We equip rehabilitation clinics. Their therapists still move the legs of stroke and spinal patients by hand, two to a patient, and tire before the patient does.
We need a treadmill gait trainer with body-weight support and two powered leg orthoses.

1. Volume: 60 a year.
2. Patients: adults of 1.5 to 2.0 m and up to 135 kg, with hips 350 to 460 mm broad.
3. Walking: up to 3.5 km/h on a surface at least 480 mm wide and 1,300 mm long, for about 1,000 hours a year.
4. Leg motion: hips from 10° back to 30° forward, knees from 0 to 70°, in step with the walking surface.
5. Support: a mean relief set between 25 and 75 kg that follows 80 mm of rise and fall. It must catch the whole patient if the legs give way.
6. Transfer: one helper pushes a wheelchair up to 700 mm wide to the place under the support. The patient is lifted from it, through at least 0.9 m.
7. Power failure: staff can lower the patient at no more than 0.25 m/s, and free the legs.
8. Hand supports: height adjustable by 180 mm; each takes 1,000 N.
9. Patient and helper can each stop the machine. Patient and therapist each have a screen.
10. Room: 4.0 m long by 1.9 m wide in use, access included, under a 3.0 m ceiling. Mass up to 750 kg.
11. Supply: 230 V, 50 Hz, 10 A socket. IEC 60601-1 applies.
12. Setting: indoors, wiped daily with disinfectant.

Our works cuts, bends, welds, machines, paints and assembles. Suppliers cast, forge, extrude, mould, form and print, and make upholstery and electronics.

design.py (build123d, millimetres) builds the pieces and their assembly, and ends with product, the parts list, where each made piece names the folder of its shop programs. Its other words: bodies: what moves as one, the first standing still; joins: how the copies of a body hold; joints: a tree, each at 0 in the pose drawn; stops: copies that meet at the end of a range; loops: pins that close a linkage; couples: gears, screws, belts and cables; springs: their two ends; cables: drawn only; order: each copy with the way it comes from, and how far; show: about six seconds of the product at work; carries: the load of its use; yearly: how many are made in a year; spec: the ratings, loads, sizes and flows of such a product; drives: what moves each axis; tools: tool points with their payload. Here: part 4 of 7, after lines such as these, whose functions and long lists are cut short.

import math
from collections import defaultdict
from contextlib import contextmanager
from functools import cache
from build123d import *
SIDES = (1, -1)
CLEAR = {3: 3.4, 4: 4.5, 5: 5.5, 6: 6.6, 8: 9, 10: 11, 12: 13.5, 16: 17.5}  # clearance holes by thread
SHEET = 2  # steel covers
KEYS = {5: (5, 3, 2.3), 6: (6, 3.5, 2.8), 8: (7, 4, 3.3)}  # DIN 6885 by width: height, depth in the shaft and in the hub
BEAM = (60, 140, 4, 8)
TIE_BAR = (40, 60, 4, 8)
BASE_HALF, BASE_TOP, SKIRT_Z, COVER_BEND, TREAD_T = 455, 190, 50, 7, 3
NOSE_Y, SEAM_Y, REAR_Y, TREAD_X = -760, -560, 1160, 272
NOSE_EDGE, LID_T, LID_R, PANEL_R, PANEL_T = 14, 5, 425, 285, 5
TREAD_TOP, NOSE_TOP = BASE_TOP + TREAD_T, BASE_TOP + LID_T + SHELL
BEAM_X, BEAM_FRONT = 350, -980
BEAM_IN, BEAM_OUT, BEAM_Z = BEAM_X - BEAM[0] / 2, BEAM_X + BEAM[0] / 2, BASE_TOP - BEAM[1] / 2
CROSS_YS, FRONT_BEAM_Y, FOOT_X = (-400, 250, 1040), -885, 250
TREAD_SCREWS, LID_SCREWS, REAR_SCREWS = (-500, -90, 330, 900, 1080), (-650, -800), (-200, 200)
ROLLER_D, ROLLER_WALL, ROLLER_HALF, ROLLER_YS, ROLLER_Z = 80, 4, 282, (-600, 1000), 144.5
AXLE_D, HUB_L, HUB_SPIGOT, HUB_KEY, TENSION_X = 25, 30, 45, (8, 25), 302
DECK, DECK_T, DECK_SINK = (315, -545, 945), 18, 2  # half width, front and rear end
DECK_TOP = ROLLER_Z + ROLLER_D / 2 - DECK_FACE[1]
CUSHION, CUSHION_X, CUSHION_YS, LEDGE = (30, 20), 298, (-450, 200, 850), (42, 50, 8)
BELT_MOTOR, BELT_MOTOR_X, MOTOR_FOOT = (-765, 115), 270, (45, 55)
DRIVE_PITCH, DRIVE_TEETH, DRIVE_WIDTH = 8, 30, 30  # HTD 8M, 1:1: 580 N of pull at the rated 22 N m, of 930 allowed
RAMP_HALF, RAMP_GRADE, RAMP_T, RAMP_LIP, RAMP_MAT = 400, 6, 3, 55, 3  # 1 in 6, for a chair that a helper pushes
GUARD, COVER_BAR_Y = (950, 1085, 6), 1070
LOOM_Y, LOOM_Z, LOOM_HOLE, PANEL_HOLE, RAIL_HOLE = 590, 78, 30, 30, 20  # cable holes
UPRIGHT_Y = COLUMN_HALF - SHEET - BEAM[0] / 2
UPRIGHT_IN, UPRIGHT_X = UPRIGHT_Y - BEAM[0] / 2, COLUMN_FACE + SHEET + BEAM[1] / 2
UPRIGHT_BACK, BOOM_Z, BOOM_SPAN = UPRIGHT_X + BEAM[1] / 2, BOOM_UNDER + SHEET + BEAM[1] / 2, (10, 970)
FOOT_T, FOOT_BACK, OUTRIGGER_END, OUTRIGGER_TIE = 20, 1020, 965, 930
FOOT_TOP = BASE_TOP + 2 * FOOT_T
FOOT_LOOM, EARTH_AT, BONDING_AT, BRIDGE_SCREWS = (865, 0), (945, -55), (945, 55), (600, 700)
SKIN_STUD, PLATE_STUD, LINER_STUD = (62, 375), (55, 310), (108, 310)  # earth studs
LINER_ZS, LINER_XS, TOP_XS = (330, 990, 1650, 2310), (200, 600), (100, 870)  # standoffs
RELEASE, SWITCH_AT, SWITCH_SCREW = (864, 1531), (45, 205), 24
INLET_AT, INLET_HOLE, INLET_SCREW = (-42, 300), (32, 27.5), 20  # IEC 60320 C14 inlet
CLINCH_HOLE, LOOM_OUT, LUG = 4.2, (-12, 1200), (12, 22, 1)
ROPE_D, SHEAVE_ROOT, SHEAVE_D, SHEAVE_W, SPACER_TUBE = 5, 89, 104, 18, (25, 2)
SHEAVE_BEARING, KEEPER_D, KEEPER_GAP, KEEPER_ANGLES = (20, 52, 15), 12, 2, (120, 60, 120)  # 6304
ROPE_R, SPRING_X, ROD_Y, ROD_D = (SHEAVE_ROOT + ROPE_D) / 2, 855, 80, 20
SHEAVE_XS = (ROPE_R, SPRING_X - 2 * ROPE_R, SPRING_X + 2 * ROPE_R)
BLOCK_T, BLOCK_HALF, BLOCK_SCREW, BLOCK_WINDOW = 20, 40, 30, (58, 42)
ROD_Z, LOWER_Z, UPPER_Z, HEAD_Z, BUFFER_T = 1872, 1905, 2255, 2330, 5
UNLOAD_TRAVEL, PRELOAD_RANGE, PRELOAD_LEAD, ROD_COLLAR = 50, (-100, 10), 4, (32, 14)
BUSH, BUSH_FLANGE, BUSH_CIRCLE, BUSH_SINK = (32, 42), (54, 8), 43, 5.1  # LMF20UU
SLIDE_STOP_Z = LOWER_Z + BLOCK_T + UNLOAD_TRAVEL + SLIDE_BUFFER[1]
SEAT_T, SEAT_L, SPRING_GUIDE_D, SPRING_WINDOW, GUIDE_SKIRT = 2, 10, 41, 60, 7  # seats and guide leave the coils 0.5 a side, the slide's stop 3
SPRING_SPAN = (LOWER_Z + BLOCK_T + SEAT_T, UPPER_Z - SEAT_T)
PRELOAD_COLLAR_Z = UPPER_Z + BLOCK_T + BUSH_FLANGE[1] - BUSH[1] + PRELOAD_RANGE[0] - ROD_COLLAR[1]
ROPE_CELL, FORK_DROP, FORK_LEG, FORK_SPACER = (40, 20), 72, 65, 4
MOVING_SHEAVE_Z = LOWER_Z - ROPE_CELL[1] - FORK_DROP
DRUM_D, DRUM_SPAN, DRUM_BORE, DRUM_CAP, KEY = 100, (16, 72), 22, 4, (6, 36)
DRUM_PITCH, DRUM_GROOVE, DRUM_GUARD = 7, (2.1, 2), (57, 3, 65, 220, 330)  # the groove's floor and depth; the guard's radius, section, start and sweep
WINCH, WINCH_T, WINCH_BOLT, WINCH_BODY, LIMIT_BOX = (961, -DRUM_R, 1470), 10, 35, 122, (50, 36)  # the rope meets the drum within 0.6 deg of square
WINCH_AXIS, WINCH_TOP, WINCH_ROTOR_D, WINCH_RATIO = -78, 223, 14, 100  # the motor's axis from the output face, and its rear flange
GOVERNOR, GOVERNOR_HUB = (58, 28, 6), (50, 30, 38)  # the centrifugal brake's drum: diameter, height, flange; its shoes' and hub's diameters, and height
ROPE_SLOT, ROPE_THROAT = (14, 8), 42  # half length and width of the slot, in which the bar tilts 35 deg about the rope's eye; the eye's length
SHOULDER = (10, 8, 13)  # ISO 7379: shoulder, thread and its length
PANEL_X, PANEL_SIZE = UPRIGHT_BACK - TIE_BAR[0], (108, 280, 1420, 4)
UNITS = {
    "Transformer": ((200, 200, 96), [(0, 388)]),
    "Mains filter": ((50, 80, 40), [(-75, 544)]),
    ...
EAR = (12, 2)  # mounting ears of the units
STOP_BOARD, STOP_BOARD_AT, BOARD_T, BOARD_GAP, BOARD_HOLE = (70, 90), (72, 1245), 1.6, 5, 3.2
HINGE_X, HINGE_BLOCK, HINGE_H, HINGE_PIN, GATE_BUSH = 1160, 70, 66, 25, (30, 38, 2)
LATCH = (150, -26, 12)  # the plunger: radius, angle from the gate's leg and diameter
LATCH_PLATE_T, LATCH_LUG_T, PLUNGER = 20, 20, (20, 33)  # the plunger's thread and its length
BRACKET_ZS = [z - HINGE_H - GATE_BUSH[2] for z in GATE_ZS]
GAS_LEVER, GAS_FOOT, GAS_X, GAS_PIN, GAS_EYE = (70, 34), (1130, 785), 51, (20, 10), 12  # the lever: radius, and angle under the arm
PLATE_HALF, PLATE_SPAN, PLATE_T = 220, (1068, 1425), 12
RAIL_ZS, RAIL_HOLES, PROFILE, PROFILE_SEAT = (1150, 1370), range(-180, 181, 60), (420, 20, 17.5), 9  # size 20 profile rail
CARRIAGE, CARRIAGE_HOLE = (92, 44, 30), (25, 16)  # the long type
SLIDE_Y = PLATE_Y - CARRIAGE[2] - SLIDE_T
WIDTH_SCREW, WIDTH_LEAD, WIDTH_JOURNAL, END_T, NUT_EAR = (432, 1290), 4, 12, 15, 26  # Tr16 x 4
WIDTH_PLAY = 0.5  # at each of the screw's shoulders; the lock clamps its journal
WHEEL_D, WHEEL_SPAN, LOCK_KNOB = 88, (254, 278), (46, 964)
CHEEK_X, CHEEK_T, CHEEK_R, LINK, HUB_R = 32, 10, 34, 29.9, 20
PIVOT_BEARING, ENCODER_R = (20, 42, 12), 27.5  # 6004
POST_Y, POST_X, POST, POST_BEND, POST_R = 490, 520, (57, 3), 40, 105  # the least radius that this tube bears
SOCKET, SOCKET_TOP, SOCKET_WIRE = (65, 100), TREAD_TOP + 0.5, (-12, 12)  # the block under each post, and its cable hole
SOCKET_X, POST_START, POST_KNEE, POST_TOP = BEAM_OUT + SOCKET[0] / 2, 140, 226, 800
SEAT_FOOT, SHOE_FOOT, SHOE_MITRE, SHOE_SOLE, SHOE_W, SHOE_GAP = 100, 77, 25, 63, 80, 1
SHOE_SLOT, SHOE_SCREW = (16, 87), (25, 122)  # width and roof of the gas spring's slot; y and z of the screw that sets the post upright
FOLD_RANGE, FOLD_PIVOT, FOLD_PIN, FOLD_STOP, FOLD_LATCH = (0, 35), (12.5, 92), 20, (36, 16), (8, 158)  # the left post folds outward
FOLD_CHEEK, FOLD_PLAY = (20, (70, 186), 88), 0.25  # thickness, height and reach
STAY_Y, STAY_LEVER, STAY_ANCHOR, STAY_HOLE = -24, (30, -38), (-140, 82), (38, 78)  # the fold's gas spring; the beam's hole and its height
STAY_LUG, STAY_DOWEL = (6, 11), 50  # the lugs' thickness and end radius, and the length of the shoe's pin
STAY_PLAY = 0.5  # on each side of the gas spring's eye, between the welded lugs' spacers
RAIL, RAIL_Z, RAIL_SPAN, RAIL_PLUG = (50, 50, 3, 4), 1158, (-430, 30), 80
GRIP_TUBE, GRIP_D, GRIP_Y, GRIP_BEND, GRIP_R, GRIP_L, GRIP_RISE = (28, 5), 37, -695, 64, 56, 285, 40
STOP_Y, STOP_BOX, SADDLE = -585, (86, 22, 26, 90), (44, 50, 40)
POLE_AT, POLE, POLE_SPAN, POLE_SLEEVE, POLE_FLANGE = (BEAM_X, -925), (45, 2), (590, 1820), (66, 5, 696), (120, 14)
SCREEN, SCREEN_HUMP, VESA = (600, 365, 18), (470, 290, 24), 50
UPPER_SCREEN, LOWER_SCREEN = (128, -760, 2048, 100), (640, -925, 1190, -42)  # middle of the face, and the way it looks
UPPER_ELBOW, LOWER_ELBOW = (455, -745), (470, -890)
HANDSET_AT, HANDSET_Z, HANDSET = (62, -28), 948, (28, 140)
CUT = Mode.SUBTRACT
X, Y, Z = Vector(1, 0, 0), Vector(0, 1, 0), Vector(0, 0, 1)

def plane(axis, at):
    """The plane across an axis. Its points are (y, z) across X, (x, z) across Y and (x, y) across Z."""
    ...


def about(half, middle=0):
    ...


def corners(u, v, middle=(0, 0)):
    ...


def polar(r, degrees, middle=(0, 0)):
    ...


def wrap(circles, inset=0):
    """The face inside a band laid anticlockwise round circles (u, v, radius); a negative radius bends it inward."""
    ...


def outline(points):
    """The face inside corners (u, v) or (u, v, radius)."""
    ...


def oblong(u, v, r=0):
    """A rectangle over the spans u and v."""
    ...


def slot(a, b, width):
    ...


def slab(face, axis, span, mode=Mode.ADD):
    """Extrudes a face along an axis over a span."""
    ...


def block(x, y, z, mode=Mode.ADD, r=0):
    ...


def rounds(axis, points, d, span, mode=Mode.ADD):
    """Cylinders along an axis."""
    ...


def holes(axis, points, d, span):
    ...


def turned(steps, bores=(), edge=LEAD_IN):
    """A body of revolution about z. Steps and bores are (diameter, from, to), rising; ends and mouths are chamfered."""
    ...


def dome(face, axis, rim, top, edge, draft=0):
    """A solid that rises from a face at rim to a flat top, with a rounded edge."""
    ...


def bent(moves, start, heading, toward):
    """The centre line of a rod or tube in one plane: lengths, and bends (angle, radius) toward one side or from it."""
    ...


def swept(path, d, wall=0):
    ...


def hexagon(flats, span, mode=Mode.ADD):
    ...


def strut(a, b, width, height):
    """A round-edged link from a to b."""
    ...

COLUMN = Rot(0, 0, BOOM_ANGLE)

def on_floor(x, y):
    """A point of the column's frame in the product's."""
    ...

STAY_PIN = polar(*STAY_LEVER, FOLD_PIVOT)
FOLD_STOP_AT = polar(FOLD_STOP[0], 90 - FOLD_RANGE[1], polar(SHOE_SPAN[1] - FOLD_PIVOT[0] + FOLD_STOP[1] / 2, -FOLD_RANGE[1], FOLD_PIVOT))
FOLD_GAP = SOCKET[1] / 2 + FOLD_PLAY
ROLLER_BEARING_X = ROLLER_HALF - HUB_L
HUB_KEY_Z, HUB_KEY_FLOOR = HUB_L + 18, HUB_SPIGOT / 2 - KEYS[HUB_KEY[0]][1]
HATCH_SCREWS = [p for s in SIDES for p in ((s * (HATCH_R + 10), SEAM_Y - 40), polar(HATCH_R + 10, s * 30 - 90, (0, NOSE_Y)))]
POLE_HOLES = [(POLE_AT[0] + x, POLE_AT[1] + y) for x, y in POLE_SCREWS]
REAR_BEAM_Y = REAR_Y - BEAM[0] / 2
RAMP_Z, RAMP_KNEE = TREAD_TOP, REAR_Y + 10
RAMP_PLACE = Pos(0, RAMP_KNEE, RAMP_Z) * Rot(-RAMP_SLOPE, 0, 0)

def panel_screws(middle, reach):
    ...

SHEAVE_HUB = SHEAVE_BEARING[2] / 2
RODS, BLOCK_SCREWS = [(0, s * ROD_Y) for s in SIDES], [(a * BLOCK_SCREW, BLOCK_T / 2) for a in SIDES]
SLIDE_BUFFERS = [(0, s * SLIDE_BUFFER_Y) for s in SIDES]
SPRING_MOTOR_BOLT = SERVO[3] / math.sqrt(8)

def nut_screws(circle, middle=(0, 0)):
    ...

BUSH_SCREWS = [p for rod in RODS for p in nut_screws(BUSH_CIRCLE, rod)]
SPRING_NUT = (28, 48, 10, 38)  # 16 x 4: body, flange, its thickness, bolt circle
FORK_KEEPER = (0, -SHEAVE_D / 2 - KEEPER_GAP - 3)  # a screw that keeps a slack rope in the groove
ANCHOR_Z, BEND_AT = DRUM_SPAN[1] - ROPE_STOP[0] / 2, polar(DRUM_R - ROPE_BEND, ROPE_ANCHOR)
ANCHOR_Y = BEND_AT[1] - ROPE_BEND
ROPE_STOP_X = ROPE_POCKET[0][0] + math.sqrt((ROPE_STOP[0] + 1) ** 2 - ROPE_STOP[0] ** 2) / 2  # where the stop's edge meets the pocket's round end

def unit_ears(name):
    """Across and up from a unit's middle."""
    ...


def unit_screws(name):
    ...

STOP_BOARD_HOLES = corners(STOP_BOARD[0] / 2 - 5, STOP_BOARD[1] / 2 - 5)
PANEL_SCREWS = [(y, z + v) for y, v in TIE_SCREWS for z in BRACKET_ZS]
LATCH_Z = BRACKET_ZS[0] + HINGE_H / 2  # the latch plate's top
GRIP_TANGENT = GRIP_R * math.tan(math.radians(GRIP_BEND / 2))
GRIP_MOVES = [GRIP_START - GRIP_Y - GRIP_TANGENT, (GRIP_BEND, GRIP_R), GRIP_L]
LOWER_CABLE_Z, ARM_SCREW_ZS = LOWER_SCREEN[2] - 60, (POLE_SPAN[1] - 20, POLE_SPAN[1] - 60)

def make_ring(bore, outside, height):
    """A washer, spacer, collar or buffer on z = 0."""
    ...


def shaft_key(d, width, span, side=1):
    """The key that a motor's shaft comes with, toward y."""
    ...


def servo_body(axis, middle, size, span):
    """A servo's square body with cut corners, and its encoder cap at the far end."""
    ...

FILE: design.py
def make_encoder():
    """Hollow-shaft absolute encoder, along z from the link to the cheek."""
    with BuildPart() as part:
        turned([(2 * ENCODER_R + 7, LINK / 2 + 4, CHEEK_X)], [(25.4, LINK / 2 + 4, CHEEK_X - 5), (48, CHEEK_X - 5, CHEEK_X)])
        holes("Z", [polar(ENCODER_R, a) for a in (90, 270)], 3, (CHEEK_X - 8, CHEEK_X))
    return part.part


def make_encoder_hub():
    return make_ring(PIVOT_BEARING[0], 25, CHEEK_X - 3 - LINK / 2)


def make_belt_motor():
    """Its face lies on x = 0."""
    with BuildPart() as part:
        slab(oblong(about(35), about(35), 6), "X", (-85, 0))
        slab(oblong(about(40), about(40), 6), "X", (-100, -85))
        servo_body("X", (0, 0), 80, (-100, -225))
        rounds("X", [(0, 0)], 49.9, (0, 4))
        holes("X", corners(26, 26), 6, (-14, 0))
        holes("X", [(0, 0)], 16.1, (-25, 4))
        block((-215, -190), (-50, -32), about(10), r=2)  # keyed socket
    return part.part


def make_belt_motor_shaft():
    with BuildPart() as part:
        turned([(16, -25, 48)])
        shaft_key(16, 5, (16, 44))
    return part.part


GOVERNOR_SCREWS = corners(SPRING_MOTOR_BOLT, SPRING_MOTOR_BOLT)
WINCH_SHAFT_END, WINCH_ROTOR_END = WINCH_AXIS - WINCH_ROTOR_D / 2, (DRUM_BORE + 6) / 2 + 0.5  # they meet in the gearbox, whose wheels aren't drawn


def make_winch_motor():
    """Right-angle gearbox with the servo and its brake upright on it. The output face lies on y = 0."""
    axis, flange = (0, WINCH_AXIS), (WINCH_TOP - 10, WINCH_TOP)
    with BuildPart() as part:
        slab(oblong(about(45), about(45), 6), "Y", (-WINCH_BODY, 0))
        slab(oblong(about(LIMIT_BOX[0] / 2), about(LIMIT_BOX[0] / 2), 4), "Y", (-WINCH_BODY - LIMIT_BOX[1], -WINCH_BODY))  # geared limit switches
        block(about(32), about(32, WINCH_AXIS), (45, 62), r=4)
        servo_body("Z", axis, 60, (62, flange[0]))
        block(about(30), about(30, WINCH_AXIS), flange, r=4)
        holes("Z", [(x, y + WINCH_AXIS) for x, y in GOVERNOR_SCREWS], 5, flange)
        holes("Z", [axis], WINCH_ROTOR_D + 0.1, (WINCH_ROTOR_END, WINCH_TOP))
        rounds("Y", [(0, 0)], 60, (0, 5))
        holes("Y", corners(WINCH_BOLT, WINCH_BOLT), 8, (-18, 0))
        holes("Y", [(0, 0)], DRUM_BORE + 6.1, (WINCH_SHAFT_END, 5))
        block((-48, -26), about(5, WINCH_AXIS), (165, 175))  # the brake's release lever
        block((-40, -26), about(9, WINCH_AXIS), (110, 130), r=2)  # keyed socket
    return part.part


def make_winch_shaft():
    a, b = DRUM_SPAN
    with BuildPart() as part:
        turned([(DRUM_BORE + 6, WINCH_SHAFT_END, a), (DRUM_BORE, a, b - 0.5)])
        block((0, DRUM_BORE / 2 + 2.5), about(KEY[0] / 2), (a + 5, a + 5 + KEY[1]))
        holes("Z", [(0, 0)], 8, (b - 22, b))
    return part.part


def make_winch_rotor():
    """Its second end stands out of the motor's rear flange."""
    with BuildPart() as part:
        turned([(WINCH_ROTOR_D, WINCH_ROTOR_END, WINCH_TOP + GOVERNOR_HUB[2])])
        shaft_key(WINCH_ROTOR_D, 5, (WINCH_TOP + 6, WINCH_TOP + 31))
    return part.part


def make_lowering_brake():
    """The centrifugal brake's drum, on z = 0."""
    d, height, flange = GOVERNOR
    with BuildPart() as part:
        block(about(30), about(30), (0, flange), r=4)
        rounds("Z", [(0, 0)], d, (0, height))
        holes("Z", [(0, 0)], GOVERNOR_HUB[0] + 1, (0, height))
        holes("Z", GOVERNOR_SCREWS, CLEAR[5], (0, flange))
    return part.part


GOVERNOR_SET_Z = (GOVERNOR[1] + GOVERNOR_HUB[2]) / 2


def make_lowering_brake_hub():
    """Its two sprung shoes are drawn at rest, as one with it"""
    shoes, hub, top = GOVERNOR_HUB
    with BuildPart() as part:
        turned([(shoes, 3, GOVERNOR[1] - 2), (hub, GOVERNOR[1] - 2, top)], [(WINCH_ROTOR_D, 3, top)])
        for s in SIDES:
            block((s * hub / 2, s * shoes), about(1.5), (0, top), CUT)
        block(about(2.5), (0, WINCH_ROTOR_D / 2 + KEYS[5][2]), (0, top), CUT)
        holes("Y", [(0, GOVERNOR_SET_Z)], 4, (-hub, 0))
    return part.part


def make_spring_motor():
    """A servo with a thrust bearing housing for its ball screw, standing on z = 0."""
    with BuildPart() as part:
        block(about(30), about(30), (0, 8), r=4)
        servo_body("Z", (0, 0), 60, (8, 150))
        holes("Z", corners(SPRING_MOTOR_BOLT, SPRING_MOTOR_BOLT), 10, (8, 150))
        holes("Z", corners(SPRING_MOTOR_BOLT, SPRING_MOTOR_BOLT), CLEAR[5], (0, 8))
        holes("Z", [(0, 0)], 16.1, (0, 30))
        block(about(7), (26, 40), (80, 100), r=2)  # keyed socket
    return part.part


def make_spring_screw():
    with BuildPart() as part:
        turned([(16, UPPER_Z + PRELOAD_RANGE[0] - 15 - HEAD_Z - BLOCK_T, 30)])
    return part.part


def make_rope_cell():
    d, h = ROPE_CELL
    with BuildPart() as part:
        turned([(10, -h - 14, -h), (d, -h, 0), (10, 0, 16)])
    return part.part


def make_rope_end():
    """The rope's spliced eye, about its pin"""
    r = SHOULDER[0] / 2
    with BuildPart() as part:
        slab(wrap([(0, 0, r + ROPE_D), (0, ROPE_THROAT - ROPE_D / 2, ROPE_D / 2)]), "Y", about(ROPE_D / 2))
        slab(wrap([(0, 0, r), (0, ROPE_THROAT / 2, 0.5)]), "Y", about(ROPE_D / 2), CUT)
    return part.part


def make_release_knob():
    """Panel fitting of the brake's pull cable; the panel's face lies on z = 0."""
    with BuildPart() as part:
        turned([(10, -68, 0), (24, 0, 5), (10, 5, 14)])
        with Locations((0, 0, 34)):
            Sphere(24)
    return part.part


def make_unit(name):
    """A cased electrical unit with its ears, on z = 0; x runs up the column."""
    (w, h, depth), _ = UNITS[name]
    with BuildPart() as part:
        if name == "Transformer":
            block(about(h / 2), about(w / 2), (0, EAR[1]), r=EAR[0])
            rounds("Z", [(0, 0)], w - 2, (0, depth - 8))
        else:
            block(about(h / 2 + EAR[0]), about(min(w / 2, 20)), (0, EAR[1]), r=3)
            block(about(h / 2), about(w / 2), (0, depth - 8), r=2)
        block((-h / 2 + 6, 8), about(8), (depth - 8, depth))  # terminals and keyed sockets
        if name.endswith(("drive", "chopper", "Computer")):
            for k in range(4):
                block((14 + 10 * k, 18 + 10 * k), about(w / 2), (depth - 14, depth), CUT)
        holes("Z", [(v, u) for u, v in unit_ears(name)], CLEAR[4], (0, EAR[1]))
    return part.part


def make_inlet():
    with BuildPart() as part:
        block(about(INLET_HOLE[0] / 2 - 0.2), about(INLET_HOLE[1] / 2 - 0.2), (-30, 0))
        block(about(18), about(INLET_SCREW + 5), (0, 3), r=4)
        holes("Z", panel_screws((0, 0), INLET_SCREW), CLEAR[3], (0, 3))
        block((-13.3, 3.3), about(12.3), (-13.5, 3), CUT, r=2)
    return part.part


def make_earth_lug():
    """A ring terminal; its barrel points along x."""
    d, reach, t = LUG
    with BuildPart() as part:
        slab(wrap([(0, 0, d / 2), (reach - 8, 0, 2)]), "Z", (0, t))
        rounds("X", [(0, 2.8)], 5, (reach - 10, reach))
        holes("Z", [(0, 0)], 6.4, (0, t))
    return part.part


GROMMETS = {20: (15, 26), 30: (24, 37)}  # bore and flange by hole


def make_grommet(hole, wall):
    """The wall's face lies on z = 0; the bead snaps in behind the wall."""
    (bore, flange), lip = GROMMETS[hole], 2.2
    with BuildPart() as part:
        turned([(hole + 2, -wall - lip, -wall), (hole, -wall, 0), (flange, 0, lip)], [(bore, -wall - lip, lip)])
    return part.part


def make_cable_gland():
    """The wall's face lies on z = 0."""
    with BuildPart() as part:
        hexagon(15, (0, 5))
        turned([(12, -10, 0), (14, 0, 20)])
        holes("Z", [(0, 0)], 4.2, (-10, 20))
    return part.part

def make_cable_sleeve():
    """It lines the holes in the stop button's saddle and in the grip's tube, whose axis lies on z = 0."""
    outside, top = GRIP_TUBE[0] / 2, SADDLE[2] / 2
    with BuildPart() as part:
        turned([(7.9, outside - GRIP_TUBE[1] - 0.5, outside), (9.9, outside, top)], [(5.5, outside - GRIP_TUBE[1] - 0.5, top)], 0.3)
    return part.part


def make_main_switch():
    with BuildPart() as part:
        turned([(22.4, -36, 0), (64, 0, 6), (30, 6, 50)])
        block(about(36), about(9), (50, 78), r=4)
        holes("Z", panel_screws((0, 0), SWITCH_SCREW), CLEAR[3], (0, 6))
    return part.part


def make_gas_tube(neck=32, end=183):
    """The eye lies at the origin about x."""
    with BuildPart() as part:
        rounds("X", [(0, 0)], 20, about(GAS_EYE / 2))
        turned([(11, 7, neck), (28, neck, end)])
        holes("Z", [(0, 0)], 14.1, (neck + 8, end))
        holes("X", [(0, 0)], GAS_PIN[1] + 0.03, about(GAS_EYE))
    return part.part


def make_gas_rod(end=160):
    with BuildPart() as part:
        rounds("X", [(0, 0)], 20, about(GAS_EYE / 2))
        turned([(11, 7, 32), (14, 32, end)])
        holes("X", [(0, 0)], GAS_PIN[1] + 0.03, about(GAS_EYE))
    return part.part


def rail_section(play=0):
    half, height = PROFILE[1] / 2 + play, PROFILE[2] + play
    side = [(half, 0), (half, 6), (half - 3, 9), (half, 12), (half, height)]
    return outline(side + [(-u, v) for u, v in side[::-1]])


def make_profile_rail():
    """On z = 0, along x."""
    with BuildPart() as part:
        slab(rail_section(), "X", about(PROFILE[0] / 2))
        holes("Z", [(x, 0) for x in RAIL_HOLES], 6, (0, PROFILE[2]))
        holes("Z", [(x, 0) for x in RAIL_HOLES], 9.5, (PROFILE_SEAT, PROFILE[2]))
    return part.part


def make_carriage():
    length, width, height = CARRIAGE
    with BuildPart() as part:
        block(about(length / 2), about(width / 2), (4.6, height))
        slab(rail_section(0.05), "X", about(length / 2), CUT)
        holes("Z", corners(*CARRIAGE_HOLE), 5, (height - 7, height))
    return part.part


def make_width_screw():
    shoulder = PLATE_HALF - WIDTH_PLAY
    with BuildPart() as part:
        turned([(WIDTH_JOURNAL, -WHEEL_SPAN[1], -shoulder), (16, -shoulder, shoulder), (WIDTH_JOURNAL, shoulder, WHEEL_SPAN[1])])
    return part.part


def make_width_nut():
    """A bronze block nut about x; its foot lies on the slide plate."""
    foot = SLIDE_Y - WIDTH_SCREW[0]
    with BuildPart() as part:
        block(about(20), (-16, foot), about(16))
        block(about(20), (foot - 10, foot), about(NUT_EAR + 8))
        holes("X", [(0, 0)], 16.1, about(20))
        holes("Y", [(0, s * NUT_EAR) for s in SIDES], CLEAR[6], (foot - 10, foot))
    return part.part


def make_grip():
    sleeve = [GRIP_TANGENT, *GRIP_MOVES[1:]]
    path = bent(sleeve, (0, GRIP_Y + 2 * GRIP_TANGENT, 0), -Y, Z)
    with BuildPart() as part:
        swept(path, GRIP_D, (GRIP_D - GRIP_TUBE[0]) / 2)
        with Locations(Plane(path @ 1, z_dir=path % 1)):
            Sphere(GRIP_D / 2, arc_size1=0, align=(Align.CENTER, Align.CENTER, Align.MIN))
    return part.part


def make_rail_cap():
    """Its ribs are drawn as a plain tight plug"""
    w, h, wall, r = RAIL
    with BuildPart() as part:
        slab(oblong(about(w / 2), about(h / 2), r), "Y", (0, 4))
        slab(oblong(about(w / 2 - wall + 0.02), about(h / 2 - wall + 0.02), 2), "Y", (-12, 0))
    return part.part


def make_stop_base():
    w, base, _, _ = STOP_BOX
    with BuildPart() as part:
        block(about(w / 2), about(w / 2), (0, base), r=8)
        holes("Z", [(s * 17.5, 0) for s in SIDES], 4, (0, 12))
    return part.part


def make_stop_lid():
    w, base, lid, _ = STOP_BOX
    with BuildPart() as part:
        add(dome(oblong(about(w / 2), about(w / 2), 8), "Z", base, base + lid, 4))
    return part.part


def make_stop_head():
    _, base, lid, d = STOP_BOX
    with BuildPart() as part:
        with BuildSketch(Plane.XZ):
            with BuildLine():
                Polyline((0, base + lid + 54), (0, base + lid), (18, base + lid), (18, base + lid + 6), (d / 2, base + lid + 6), (d / 2, base + lid + 9))
                TangentArc((d / 2, base + lid + 9), (0, base + lid + 54), tangent=(0, 1))
            make_face()
        revolve(axis=Axis.Z)
    return part.part


def make_screen():
    """It looks along +x, with its face on x = 0. VESA 100 on the back."""
    (w, h, t), (hump_w, hump_h, hump) = SCREEN, SCREEN_HUMP
    with BuildPart() as part:
        slab(oblong(about(w / 2), about(h / 2), 5), "X", (-t, 0))
        slab(oblong(about(hump_w / 2), (-h / 2, hump_h - h / 2), 10), "X", (-t - hump, -t))
        slab(oblong(about(w / 2 - 11), (17 - h / 2, h / 2 - 11)), "X", (-1, 0), CUT)
        holes("X", corners(VESA, VESA), 4, (-t - hump, 10 - t - hump))
    return part.part


def make_display():
    w, h, _ = SCREEN
    with BuildPart() as part:
        slab(oblong(about(w / 2 - 12), (18 - h / 2, h / 2 - 12)), "X", (-1, 0))
    return part.part


SCREEN_BACK = SCREEN[2] + SCREEN_HUMP[2]


def screen_place(screen):
    return Pos(*screen[:3]) * Rot(0, 0, screen[3])


def vesa_head(screen, reach):
    """The plate and tilt head behind a screen, about the pole's axis; gives the place of its upright pivot."""
    with BuildPart() as head:
        slab(oblong(about(VESA + 8), about(VESA + 8), 8), "X", (-SCREEN_BACK - 4, -SCREEN_BACK))
        holes("X", corners(VESA, VESA), CLEAR[4], (-SCREEN_BACK - 4, -SCREEN_BACK))
        slab(slot((-SCREEN_BACK - 26, 0), (25 - reach, 0), 46), "Y", about(18))
        block((-SCREEN_BACK - 26, -SCREEN_BACK - 4), about(24), about(26))
        rounds("Z", [(-reach, 0)], 44, about(20))
    place = Pos(-POLE_AT[0], -POLE_AT[1]) * screen_place(screen)
    add(place * head.part)
    return (place * Pos(-reach, 0, 0)).position


def make_upper_screen_arm():
    top, elbow = POLE_SPAN[1], Vector(UPPER_ELBOW) - Vector(POLE_AT)
    with BuildPart() as part:
        rounds("Z", [(0, 0)], POLE[0] - 2 * POLE[1] - 0.6, (top - 80, top))
        rounds("Z", [(0, 0)], POLE[0] + 3, (top, top + 36))
        strut((0, 0, top + 22), elbow + Z * (top + 95), 38, 30)
        rounds("Z", [(elbow.X, elbow.Y)], 44, (top + 70, top + 190))
        wrist = vesa_head(UPPER_SCREEN, 165)
        strut(elbow + Z * (top + 165), wrist, 34, 36)
        holes("Z", [(0, 0)], 16, (top - 80, top + 60))
        holes("Y", [(0, z) for z in ARM_SCREW_ZS], 6, (POLE[0], 0))
    return part.part


def make_lower_screen_arm():
    z, elbow = LOWER_SCREEN[2], Vector(LOWER_ELBOW) - Vector(POLE_AT)
    with BuildPart() as part:
        rounds("Z", [(0, 0)], POLE[0] + 19, about(32, z))
        for s in SIDES:
            strut((0, 0, z + s * 16), elbow + Z * (z + s * 16), 26, 9)
        rounds("Z", [(elbow.X, elbow.Y)], 36, about(23, z))
        strut(elbow + Z * z, vesa_head(LOWER_SCREEN, 120), 26, 28)
        holes("Z", [(0, 0)], POLE[0] + 0.2, about(40, z))
        holes("X", [(0, z - 18)], 6, (-POLE[0], 0))
    return part.part


def make_handset():
    d, h = HANDSET
    with BuildPart() as part:
        turned([(d, 0, h - 46), (d + 3, h - 46, h - 26), (d - 4, h - 26, h - 20)], edge=2)
    return part.part


def make_handset_button():
    d, h = HANDSET
    with BuildPart() as part:
        turned([(d - 2, h - 20, h - 10)], edge=3)
    return part.part


# ---------------------------------------------------------------- where each copy goes, on which body, and in what order

PLACES, BODIES = defaultdict(list), defaultdict(list, frame=[])
JOINS, JOINTS, STOPS, LOOPS, COUPLES, DRIVES, SPRINGS = [], [], [], [], [], [], []
FRAMES, STEPS, ACTUATORS, CABLES = [Location()], [[]], {}, []


def here(*point):
    return [round(v, 3) for v in (FRAMES[-1] * Pos(Vector(*point))).position]


def toward(way):
    return [round(v, 6) + 0 for v in (FRAMES[-1] * Pos(way)).position - FRAMES[-1].position]


def at(point, z=Z, x=None):
    """A place whose z axis points the given way."""
    return Location(Plane(Vector(point), x_dir=x or (X if abs(Vector(z).X) < 0.9 else Y), z_dir=z))


def on(axis, level, points):
    """Points of a hole pattern on a plane."""
    return [plane(axis, level).from_local_coords(p) for p in points]


@contextmanager
def frame(place):
    FRAMES.append(FRAMES[-1] * place)
    yield
    FRAMES.pop()


def step(copies, way, travel):
    """The way in is a direction, a list of moves from the place outward, the copy that it is pushed along, or None for a belt."""
    if isinstance(way, list):
        how = {"path": [toward(move) for move in way]}
    elif isinstance(way, str):
        how = {"along": way}
    else:
        how = {"from": toward(way), "travel": travel} if way else {"in_place": "wound"}
    STEPS[-1].append({"put": list(copies), **how})


@contextmanager
def group(name, way, travel):
    """What is built on the bench and then put in as one."""
    STEPS.append([])
    yield
    steps = STEPS.pop()
    STEPS[-1].append({"group": name, "steps": steps})
    step(["@" + name], way, travel)


def copy(piece, place, body):
    PLACES[piece].append(FRAMES[-1] * place)
    BODIES[body].append(f"{piece}-{len(PLACES[piece])}")
    return BODIES[body][-1]


def put(piece, places=Location(), body="frame", way=Z, travel=150):
    """Puts one copy in, or a list of them, and gives their names."""
    names = [copy(piece, place, body) for place in (places if isinstance(places, list) else [places])]
    step(names, way, travel)
    return names if isinstance(places, list) else names[0]


def unit(parts, place, way=Z, travel=150):
    """The parts of one bought unit: piece, body, and its turn in the unit if it has one."""
    names = [copy(piece, place * turn[0] if turn else place, body) for piece, body, *turn in parts]
    step(names, way, travel)
    return names


def screws(size, points, out, body="frame", spare=2, then=None):
    """Screws whose heads bear at the points and face out. They start that much clear of their holes, or come in by the moves under then."""
    travel = int(size.rpartition("x")[2]) + spare
    return put(size, [at(p, out) for p in points], body, [out * travel, *then] if then else out, travel)


def join(kind, first, *others):
    JOINS.extend([a, b, kind] for a in (first if isinstance(first, list) else [first]) for b in others)


def joint(name, kind, parent, body, point, axis, span=None, **words):
    JOINTS.append({"name": name, "type": kind, "on": parent, "moves": body, "at": here(point), "axis": toward(axis),
            **({"range": list(span)} if span else {}), **words})


def stops(name, span, low, high=None):
    STOPS.extend({"joint": name, "at": v, "between": pair} for v, pair in zip(span, (low, high or low)))


def bearing(kind, place, inner, outer, way, travel=40):
    return unit([(f"{kind} inner ring", inner), (f"{kind} outer ring", outer)], place, way, travel)


def pulley(piece, place, body, way, shaft_r, level, spare=2):
    name = put(piece, place, body, way, 40)
    with frame(place):
        screws("Set screw M4x8", [(shaft_r + 8, 0, level)], X, body, spare)
    return name


def bosses(piece, points, level, tube):
    join("weld", put(piece, [Pos(*p, level) for p in points], travel=40), tube)


def grommet(hole, wall, place, body="frame"):
    with frame(place):
        put(f"Grommet {hole}x{wall}", body=body, travel=wall + 5)


def earth_stud(point, way, t, sheet):
    """Pressed through a sheet, with a lug that points down between a serrated washer and a nut."""
    with frame(at(point, way, -Z)):
        join("press", put("Stud M6x12", way=-Z, travel=14), sheet)
        for k, piece in enumerate(("Lock washer", "Earth lug", "Hex nut M6")):
            put(piece, Pos(0, 0, t + k * LUG[2]), travel=12)


def earth_screw(point, turns):
    """Into the column's foot, on bare metal."""
    for k, (piece, turn) in enumerate([("Lock washer", 0)] + [("Earth lug", turn) for turn in turns]):
        put(piece, Pos(*point, FOOT_TOP + k * LUG[2]) * Rot(0, 0, turn), way=[40 * Z, -400 * X])
    screws("Button screw M6x16", [(*point, FOOT_TOP + (1 + len(turns)) * LUG[2])], Z, spare=30, then=[-400 * X])


def socket_place(s):
    return Pos(s * SOCKET_X, POST_Y) * Rot(0, 0, 90 - 90 * s)


def build_shoulder_screw(length, body, way_in):
    """Along z from the shoulder's end, with a washer and a lock nut."""
    screw = put(f"Shoulder screw 10x{length}", body=body, travel=way_in)
    with frame(Rot(180, 0, 0)):
        put("Washer M8", body=body, travel=SHOULDER[2] + 2)
        put("Nylon nut M8", Pos(0, 0, 1.6), body, travel=SHOULDER[2] + 2)
    return screw


def build_fold(cheeks, beam):
    """The left post folds outward with its rail, stop button and cable, out of the gate's way. A plunger with a sensor locks it upright.
    A damped gas spring gives 26 N m upright and 47 at the stop, against the weight's 9 and 61: unlatched, the post stays up until its rail is pulled."""
    pin, anchor = (Vector(x, STAY_Y, z) for x, z in (STAY_PIN, STAY_ANCHOR))
    out, tube, rod = (pin - anchor).normalized(), "stay tube", "stay rod"
    with group("post shoe", out, 200):
        shoe = put("Post shoe", body="left post")
        step([copy("Stay tube", at(anchor, out, Y), tube), copy("Stay rod", at(pin, -out, Y), rod)], -out, 90)
        join("press", put(f"Dowel 10x{STAY_DOWEL}", at((pin.X, -SOCKET[1] / 2, pin.Z), Y), "left post", -Y, STAY_DOWEL + 2), shoe)
    pins = [put(f"Dowel {d}x140", at((x, -70, z), Y), way=-Y) for (x, z), d in ((FOLD_PIVOT, FOLD_PIN), (FOLD_STOP_AT, FOLD_STOP[1]))]
    join("press", pins, *cheeks)
    with frame(at(anchor, -Y)):  # a screw clamp draws the spring 2 in while its bolt is fitted
        put("Stay spacer", [at((0, 0, s * (GAS_EYE / 2 + STAY_PLAY)), s * Z) for s in SIDES], way=Y, travel=30)
        with frame(Pos(0, 0, -STAY_HOLE[0] / 2 - STAY_LUG[0])):
            build_shoulder_screw(STAY_HOLE[0] + 2 * STAY_LUG[0], "frame", 70)
    # This screw is set until the plunger finds its hole
    upright_ = screws("Set screw M10x25", [(25 - SOCKET[0] / 2, *SHOE_SCREW)], X, "left post", SHOE_W - 20)[0]
    with frame(at((FOLD_LATCH[0], FOLD_GAP + PLUNGER[1], FOLD_LATCH[1]), Y)):
        put("Plunger spacer", Pos(0, 0, FOLD_CHEEK[0] - PLUNGER[1]), travel=20)
        _, latch = unit([("Sensor plunger body", "frame"), ("Sensor plunger pin", "post latch")], Location(), travel=50)
        joint("post latch", "slide", "frame", "post latch", (0, 0, 0), Z, (0, LATCH[2]))
    joint("left post", "hinge", "frame", "left post", (FOLD_PIVOT[0], 0, FOLD_PIVOT[1]), Y, FOLD_RANGE, holds_by=[latch, shoe], after={"post latch": LATCH[2]})
    stops("left post", FOLD_RANGE, [upright_, beam], [shoe, pins[1]])
    joint(tube, "hinge", "frame", tube, anchor, Y, (-1, 5))
    joint(rod, "slide", tube, rod, pin, out, (-23, 2))
    LOOPS.append({"between": [rod, "left post"], "at": here(pin), "axis": [0, 1, 0]})


def build_base():
    crosses = put("Cross tube", [Pos(0, y) for y in CROSS_YS])
    crosses += put("Motor tube", [Pos(0, BELT_MOTOR[0] + s * MOTOR_FOOT[1]) for s in SIDES])
    join("weld", crosses[:3], put("Plinth"))
    left, right = put("Left beam", Pos(BEAM_X, 0)), put("Right beam", Pos(-BEAM_X, 0))
    ends = put("End beam", [Pos(0, y) for y in (FRONT_BEAM_Y, REAR_BEAM_Y)], travel=200)
    join("weld", crosses + ends, left, right)
    bosses("Cover boss", [(x, REAR_BEAM_Y) for x in REAR_SCREWS], BASE_TOP, ends[1])
    bosses("Cover boss", POLE_HOLES, BASE_TOP, left)
    join("weld", put("Cover bar", Pos(0, COVER_BAR_Y)), left, right)
    with frame(socket_place(-1)):
        join("weld", put("Post seat"), right)
    with frame(socket_place(1)):
        join("weld", cheeks := put("Fold cheek", [Pos(0, s * (FOLD_GAP + FOLD_CHEEK[0] / 2)) for s in SIDES]), left)
        join("weld", put("Stay lug", [Pos(0, STAY_Y + s * (STAY_HOLE[0] + STAY_LUG[0]) / 2) for s in SIDES], way=-X), left)
    ledges = [(y, DECK_TOP - DECK_T - CUSHION[1]) for y in CUSHION_YS]
    for s, beam in zip(SIDES, (left, right)):
        join("weld", put("Ledge", [Pos(0, y, z) * Rot(0, 0, 90 - 90 * s) for y, z in ledges]), beam)
        join("weld", put("Axle ledge", Pos(0, ROLLER_YS[1], ROLLER_Z - AXLE_D / 2) * Rot(0, 0, 90 - 90 * s)), beam)
    with frame(COLUMN):
        outriggers = [put("Front outrigger", Pos(0, UPRIGHT_Y)), put("Rear outrigger", Pos(0, -UPRIGHT_Y))]
        tie = put("Outrigger tie", Pos(OUTRIGGER_TIE, 0) * Rot(0, 0, 90), way=X)
        join("weld", outriggers, right, tie, put("Seat plate", Pos(0, 0, BASE_TOP)))
    feet = {tube: [(s * FOOT_X, y) for s in SIDES] for tube, y in zip(crosses, CROSS_YS)}
    feet[crosses[-1]] = [(s * FOOT_X / 2, BELT_MOTOR[0] - MOTOR_FOOT[1]) for s in SIDES]
    feet[tie] = [on_floor(OUTRIGGER_TIE, s * (UPRIGHT_IN - 20)) for s in SIDES]
    for tube, points in feet.items():
        bosses("Foot boss", points, SKIRT_Z, tube)
    for s, tube in zip(SIDES, crosses[3:]):
        bosses("Motor boss", [(BELT_MOTOR_X - MOTOR_FOOT[0], BELT_MOTOR[0] + s * MOTOR_FOOT[1])], SKIRT_Z, tube)
    put("Levelling foot", [Pos(*p) for points in feet.values() for p in points], way=-Z, travel=35)
    grommet(LOOM_HOLE, BEAM[2], Pos(*POLE_AT, BASE_TOP))
    for s in SIDES:
        for a in SIDES:
            grommet(LOOM_HOLE, BEAM[2], at((s * BEAM_X + a * BEAM[0] / 2, LOOM_Y, LOOM_Z), a * X))
    with frame(socket_place(1)):
        build_fold(cheeks, left)
    put("Deck cushion", [Pos(s * CUSHION_X, y, z) for s in SIDES for y, z in ledges], travel=20)


def build_roller(name, y, axle):
    """Built along z, which lies along the product's x. Gives the tube."""
    with frame(at((0, y, ROLLER_Z), X, -Z)):
        tube = put("Roller tube", body=name)
        put(axle, way=Z, travel=700)
        for s in (-1, 1):
            with frame(at((0, 0, s * ROLLER_BEARING_X), s * Z)):
                bearing("Roller bearing", Location(), "frame", name, Z, 100)
                hub = put("Drive hub" if s > 0 and name == "front roller" else "Roller hub", body=name, travel=100)
                join("press", hub, tube)  # with retaining compound
                if hub.startswith("Drive"):
                    put("Hub key", at((-HUB_KEY_FLOOR, 0, HUB_KEY_Z), -X, Z), name, -X, 10)
    joint(name, "hinge", "frame", name, (0, y, ROLLER_Z), -X)
    return tube


DRIVE_MIDDLE = (DRIVE_WIDTH + 3) / 2


def build_treadmill():
    with group("belt unit", Z, 200):
        join("glue", put("Deck", Pos(0, 0, DECK_TOP)), put("Deck face", Pos(0, 0, DECK_TOP)))
        belt = put("Running belt", at((0, 0, 0), X), way=X, travel=620)
        with group("front unit", X, 620):
            front = build_roller("front roller", ROLLER_YS[0], "Roller axle")
            wheel = pulley("Roller pulley", at((ROLLER_HALF + 1, ROLLER_YS[0], ROLLER_Z), X), "front roller", X, HUB_SPIGOT / 2, DRIVE_MIDDLE, 10)
        with group("rear unit", X, 620):
            rear = build_roller("rear roller", ROLLER_YS[1], "Tension axle")
    screws("Button screw M8x25", [(s * CUSHION_X, y, DECK_TOP - DECK_SINK) for s in SIDES for y in CUSHION_YS], Z)
    for s in SIDES:
        screws("Cap screw M10x20", [(s * (BEAM_IN + BEAM[2]), ROLLER_YS[0], ROLLER_Z)], s * X, spare=BEAM[0])
    # These two tension the belt: they draw the rear axle back against it, and are never tightened home
    screws("Cap screw M10x120", [(s * TENSION_X, REAR_Y - BEAM[0] + BEAM[2], ROLLER_Z) for s in SIDES], Y, spare=BEAM[0])
    y, z = BELT_MOTOR
    with group("belt drive", Z, 200):
        put("Motor bracket", Pos(BELT_MOTOR_X, y, SKIRT_Z))
        motor = unit([("Belt motor", "frame"), ("Belt motor shaft", "belt rotor", at((0, 0, 0), X))], Pos(BELT_MOTOR_X, y, z), -X, 60)
        screws("Button screw M6x16", on("X", BELT_MOTOR_X + 6, corners(26, 26, BELT_MOTOR)), X)
        pinion = pulley("Motor pulley", at((ROLLER_HALF + 1, y, z), X), "belt rotor", X, 8, DRIVE_MIDDLE, 25)
    screws("Cap screw M8x16", [(BELT_MOTOR_X - MOTOR_FOOT[0], y + s * MOTOR_FOOT[1], SKIRT_Z + 6) for s in SIDES], Z)
    # This belt goes round the roller's axle before that is bolted, and over the flanges with the motor slid back
    drive_belt = put("Drive belt", at((ROLLER_HALF + 1 + DRIVE_MIDDLE, 0, 0), X), way=None)
    joint("belt rotor", "hinge", "frame", "belt rotor", (0, y, z), -X)
    COUPLES.append({"follows": "belt rotor", "drive": "front roller", "between": [pinion, wheel], "belt": drive_belt})
    COUPLES.append({"follows": "rear roller", "drive": "front roller", "between": [rear, front], "belt": belt})
    DRIVES.append({"joint": "front roller", "by": motor, "rated": 22, "peak": 65, "speed": 1800})  # 2.39 N m x 10 x 0.92; 3.5 km/h is 1390 deg/s


WINCH_PLACE = Pos(*WINCH) * Rot(0, 0, -90)
DRUM_PLACE = WINCH_PLACE * at((0, 0, 0), Y)


def build_column():
    with group("column frame", Z, 10):
        foot = put("Foot plate", Pos(0, 0, BASE_TOP + FOOT_T))
        uprights = [put("Front upright", Pos(0, UPRIGHT_Y)), put("Rear upright", Pos(0, -UPRIGHT_Y))]
        join("weld", uprights, foot)
        booms = put("Boom tube", [Pos(0, s * UPRIGHT_Y, BOOM_Z) * Rot(90 - 90 * s, 0, 0) for s in SIDES])
        for upright_, boom in zip(uprights, booms):
            join("weld", boom, upright_)
        keepers = [polar((SHEAVE_D + KEEPER_D) / 2 + KEEPER_GAP, angle, (x, BOOM_Z)) for x, angle in zip(SHEAVE_XS, KEEPER_ANGLES)]
        join("weld", put("Rope keeper", [Pos(x, 0, z) for x, z in keepers]), *booms)
        for z in BRACKET_ZS:
            tie = put("Column tie", Pos(UPRIGHT_BACK - TIE_BAR[0] / 2, 0, z), way=X)
            bracket = put("Hinge bracket", Pos(0, 0, z), way=X)
            join("weld", tie, bracket, *uprights)
            join("weld", bracket, put("Hinge block", Pos(HINGE_X, 0, z), way=X))
        join("weld", plate := put("Winch plate"), bracket)
        with frame(DRUM_PLACE):
            join("weld", put("Drum guard", Pos(0, 0, WINCH_T + DRUM_GUARD[2] / 2) * Rot(0, 0, DRUM_GUARD[3]), travel=20), plate)
        join("weld", put("Latch plate", Pos(HINGE_X, 0, LATCH_Z) * Rot(0, 0, -90), way=-Y), "Hinge block-1")


def build_sheave(name, place, parent):
    """Built along z from the axle's shoulder side."""
    with frame(place):
        with group(name, Z, 130):
            join("glue", put("Sheave", body=name), bearing("Sheave bearing", Pos(0, 0, -SHEAVE_HUB), parent, name, Z)[1])
        joint(name, "hinge", parent, name, (0, 0, 0), Z)


def build_collars(z):
    collars = put("Rod collar", [Pos(*p, z) for p in RODS], travel=HEAD_Z + BLOCK_T + 5 - z)
    screws("Set screw M6x6", [(x + ROD_D / 2 + 6, y, z + ROD_COLLAR[1] / 2) for x, y in RODS], X)
    return collars


def build_bushes(z, out, body):
    """Their flanges lie on the plate's face at z, away from the springs."""
    bushes = put("Linear bush", [at((*p, z), -out) for p in RODS], body, out, 50)
    screws("Cap screw M5x14", [p + out * (BUSH_FLANGE[1] - BUSH_SINK) for p in on("Z", z, BUSH_SCREWS)], out, body, 8)
    return bushes


def build_winch():
    with frame(WINCH_PLACE):
        *winch, rotor = unit([("Winch motor", "frame"), ("Winch shaft", "drum", at((0, 0, 0), Y)), ("Winch rotor", "winch rotor", Pos(0, WINCH_AXIS))],
                Location(), -Y, 250)
        # With the holding brake pulled open and no power, 135 kg drive the rotor with 0.52 N m; this brake holds that at 3900 rpm, or 0.21 m/s on the rope
        with frame(Pos(0, WINCH_AXIS, WINCH_TOP)):
            unit([("Lowering brake", "frame"), ("Lowering brake hub", "winch rotor")], Location(), travel=45)
            screws("Cap screw M5x14", on("Z", GOVERNOR[2], GOVERNOR_SCREWS), Z)
            screws("Set screw M4x8", [(0, -WINCH_ROTOR_D / 2 - 8, GOVERNOR_SET_Z)], -Y, "winch rotor")
            joint("winch rotor", "hinge", "frame", "winch rotor", (0, 0, 0), Z)
    COUPLES.append({"follows": "winch rotor", "drive": "drum", "ratio": WINCH_RATIO, "between": [rotor, winch[1]], "unit": True})
    with frame(DRUM_PLACE):
        screws("Button screw M8x25", on("Z", WINCH_T, corners(WINCH_BOLT, WINCH_BOLT)), Z, spare=45)
        drum = put("Drum", body="drum", travel=65)
        put("Rope stop", at((ROPE_STOP_X, ANCHOR_Y, ANCHOR_Z), -X), "drum", travel=20)
        put("Drum cap", Pos(0, 0, DRUM_SPAN[1]), "drum", travel=10)
        screws("Button screw M8x20", [(0, 0, DRUM_SPAN[1] + DRUM_CAP)], Z, "drum")
        joint("drum", "hinge", "frame", "drum", (0, 0, 0), Z)
    return winch, drum


def build_weight_support():
    with frame(Pos(SPRING_X, 0)):
        with group("spring unit", -X, 400):
            put("Rod block", Pos(0, 0, ROD_Z))
            put("Guide rod", [Pos(*p, ROD_Z) for p in RODS])
            screws("Set screw M6x20", [(-ROD_D / 2 - 20, y, ROD_Z + BLOCK_T / 2) for _, y in RODS], -X, spare=12)
            rings_ = put("Rod buffer", [Pos(*p, ROD_Z + BLOCK_T) for p in RODS], travel=480)
            with group("pulley slide", Z, 560):
                plate = put("Pulley plate", Pos(0, 0, LOWER_Z), "pulley slide")
                bushes = build_bushes(LOWER_Z, -Z, "pulley slide")
            put("Spring seat", [Pos(*p, LOWER_Z + BLOCK_T) for p in RODS], "pulley slide", travel=450)
            build_collars(SLIDE_STOP_Z + GUIDE_SKIRT)
            put("Spring guide", [Pos(*p, SLIDE_STOP_Z) for p in RODS], travel=360)
            lowest = build_collars(PRELOAD_COLLAR_Z)
            springs = put("Unloading spring", [Pos(*p, SPRING_SPAN[0]) for p in RODS], "pulley slide", travel=450)
            with group("slide stop", Z, 400):
                put("Slide stop", Pos(0, 0, SLIDE_STOP_Z))
                buffers = put("Slide buffer", [at((*p, SLIDE_STOP_Z), -Z) for p in SLIDE_BUFFERS], way=-Z, travel=20)
            put("Spring seat", [at((*p, UPPER_Z), -Z) for p in RODS], "preload slide")
            with group("preload slide", Z, 150):
                put("Preload plate", Pos(0, 0, UPPER_Z), "preload slide")
                upper_bushes = build_bushes(UPPER_Z + BLOCK_T, Z, "preload slide")
                nut = put("Spring nut", Pos(0, 0, UPPER_Z + BLOCK_T), "preload slide")
                screws("Cap screw M5x25", on("Z", UPPER_Z + BLOCK_T + SPRING_NUT[2], nut_screws(SPRING_NUT[3])), Z, "preload slide")
            highest = build_collars(UPPER_Z + BLOCK_T + BUSH_FLANGE[1] + PRELOAD_RANGE[1])
            put("Head block", Pos(0, 0, HEAD_Z))
            screws("Set screw M6x20", [(-ROD_D / 2 - 20, y, HEAD_Z + BLOCK_T / 2) for _, y in RODS], -X, spare=12)
            motor = unit([("Spring motor", "frame"), ("Spring screw", "spring screw")], Pos(0, 0, HEAD_Z + BLOCK_T), travel=230)
            screws("Cap screw M5x16", on("Z", HEAD_Z + BLOCK_T + 8, corners(SPRING_MOTOR_BOLT, SPRING_MOTOR_BOLT)), Z)
            put("Rope load cell", Pos(0, 0, LOWER_Z), "pulley slide", -Z, 60)
            with frame(Pos(0, 0, MOVING_SHEAVE_Z)), group("moving pulley", -Z, 30):
                fork = put("Sheave fork", body="pulley slide")
                with frame(at((0, 0, 0), Y)):
                    with group("moving sheave", Y, 130):
                        put("Fork spacer", Pos(0, 0, -SHEAVE_HUB - FORK_SPACER), "pulley slide")
                        build_sheave("moving sheave wheel", Location(), "pulley slide")
                        put("Fork spacer", Pos(0, 0, SHEAVE_HUB), "pulley slide")
                    join("press", put("Fork pin", body="pulley slide", travel=45), fork)
                screws("Cap screw M6x40", on("Y", 20, [FORK_KEEPER]), Y, "pulley slide")
        levels = (ROD_Z, SLIDE_STOP_Z, HEAD_Z)
        put("Block shim", [Pos(0, -UPRIGHT_IN, z) for z in levels], way=-X)
        for s in SIDES:
            screws("Cap screw M8x20", on("Y", s * (UPRIGHT_IN + BEAM[2]), [(x, z + v) for x, v in BLOCK_SCREWS for z in levels]), s * Y, spare=BEAM[0])
        joint("unloading", "slide", "frame", "pulley slide", (0, 0, LOWER_Z), Z, (0, UNLOAD_TRAVEL), holds_by="load")
        stops("unloading", (0, UNLOAD_TRAVEL), [bushes[0], rings_[0]], [plate, buffers[0]])
        joint("preload", "slide", "frame", "preload slide", (0, 0, UPPER_Z), Z, PRELOAD_RANGE)
        stops("preload", PRELOAD_RANGE, [upper_bushes[0], lowest[0]], [upper_bushes[0], highest[0]])
        joint("spring screw", "hinge", "frame", "spring screw", (0, 0, HEAD_Z), Z)
        COUPLES.append({"follows": "spring screw", "drive": "preload", "ratio": -360 / PRELOAD_LEAD, "between": [motor[1], nut], "unit": True})
        DRIVES.append({"joint": "preload", "by": motor, "rated": 1790, "peak": 5370, "speed": 200, "brake": True})  # 1.27 N m x 0.9 on a lead of 4
        SPRINGS.extend({"copy": c, "from": ["pulley slide", here(*p, SPRING_SPAN[0])], "to": ["preload slide", here(*p, SPRING_SPAN[1])]}
                for c, p in zip(springs, RODS))

    for k, x in enumerate(SHEAVE_XS, 1):
        with group(f"boom pulley {k}", [-20 * Z, 150 * X] if x > SPRING_X else -Z, 150), frame(at((x, 0, BOOM_Z), Y)):
            put("Sheave axle")
            build_sheave(f"sheave {k}", Location(), "frame")
            put("Sheave spacer")
        put("Axle shim", at((x, -UPRIGHT_IN, BOOM_Z), Y), travel=90)
        for s in SIDES:
            screws("Cap screw M10x20", [(x, s * (UPRIGHT_IN + BEAM[2]), BOOM_Z)], s * Y, spare=BEAM[0])


def build_electrics():
    face = PANEL_X - PANEL_SIZE[3]
    with group("electrical plate", -X, 300):
        plate = put("Electrical plate")
        earth_stud((face, *PLATE_STUD), X, PANEL_SIZE[3], plate)
        grommet(PANEL_HOLE, PANEL_SIZE[3], at((face, *LOOM_OUT), -X))
        for name, (_, places) in UNITS.items():
            put(name, [at((face, *p), -X, Z) for p in places], way=-X)
            screws("Button screw M4x6", on("X", face - EAR[1], unit_screws(name)), -X)
        with frame(at((face, *STOP_BOARD_AT), -X, -Y)):
            put("Board spacer", [Pos(*p) for p in STOP_BOARD_HOLES])
            put("Stop board", Pos(0, 0, BOARD_GAP))
            screws("Button screw M3x12", on("Z", BOARD_GAP + BOARD_T, STOP_BOARD_HOLES), Z)
    screws("Button screw M4x10", on("X", face, PANEL_SCREWS), -X)

def build_base_covers():
    put("Left tread")
    put("Right tread")
    screws("Cover screw M4x8", [(s * BEAM_X, y, TREAD_TOP) for s in SIDES for y in TREAD_SCREWS], Z)
    with frame(COLUMN):
        put("Bridge cover")
        screws("Cover screw M4x8", [(x, UPRIGHT_Y, BASE_TOP + SHEET) for x in BRIDGE_SCREWS], Z)
    put("Nose lid")
    put("Nose cover", travel=200)
    screws("Cover screw M4x12", [(s * BEAM_X, y, NOSE_TOP) for s in SIDES for y in LID_SCREWS], Z)
    put("Nose panel")
    screws("Hatch screw M4x10", on("Z", BASE_TOP + LID_T + PANEL_T, HATCH_SCREWS), Z)
    join("glue", put("Rear cover"), put("Belt guard"))
    put("Rear plate", way=Y)
    screws("Cover screw M4x8", [(x, REAR_Y + SHEET, BEAM_Z) for x in REAR_SCREWS], Y)
    with group("ramp", Z, 100):
        ramp = put("Ramp", RAMP_PLACE)
        join("weld", put("Ramp rib", [Pos(k * (RAMP_HALF - 25) / 3, 0) for k in (-3, -1, 1, 3)], way=-Z), ramp)
        join("glue", put("Ramp mat", RAMP_PLACE), ramp)
    screws("Button screw M6x16", [(x, REAR_BEAM_Y, RAMP_Z + RAMP_T) for x in REAR_SCREWS], Z)


UP_COLUMN, UNDER_BOOM = [(s * UPRIGHT_Y, z) for s in SIDES for z in LINER_ZS], [(x, s * UPRIGHT_Y) for s in SIDES for x in LINER_XS]
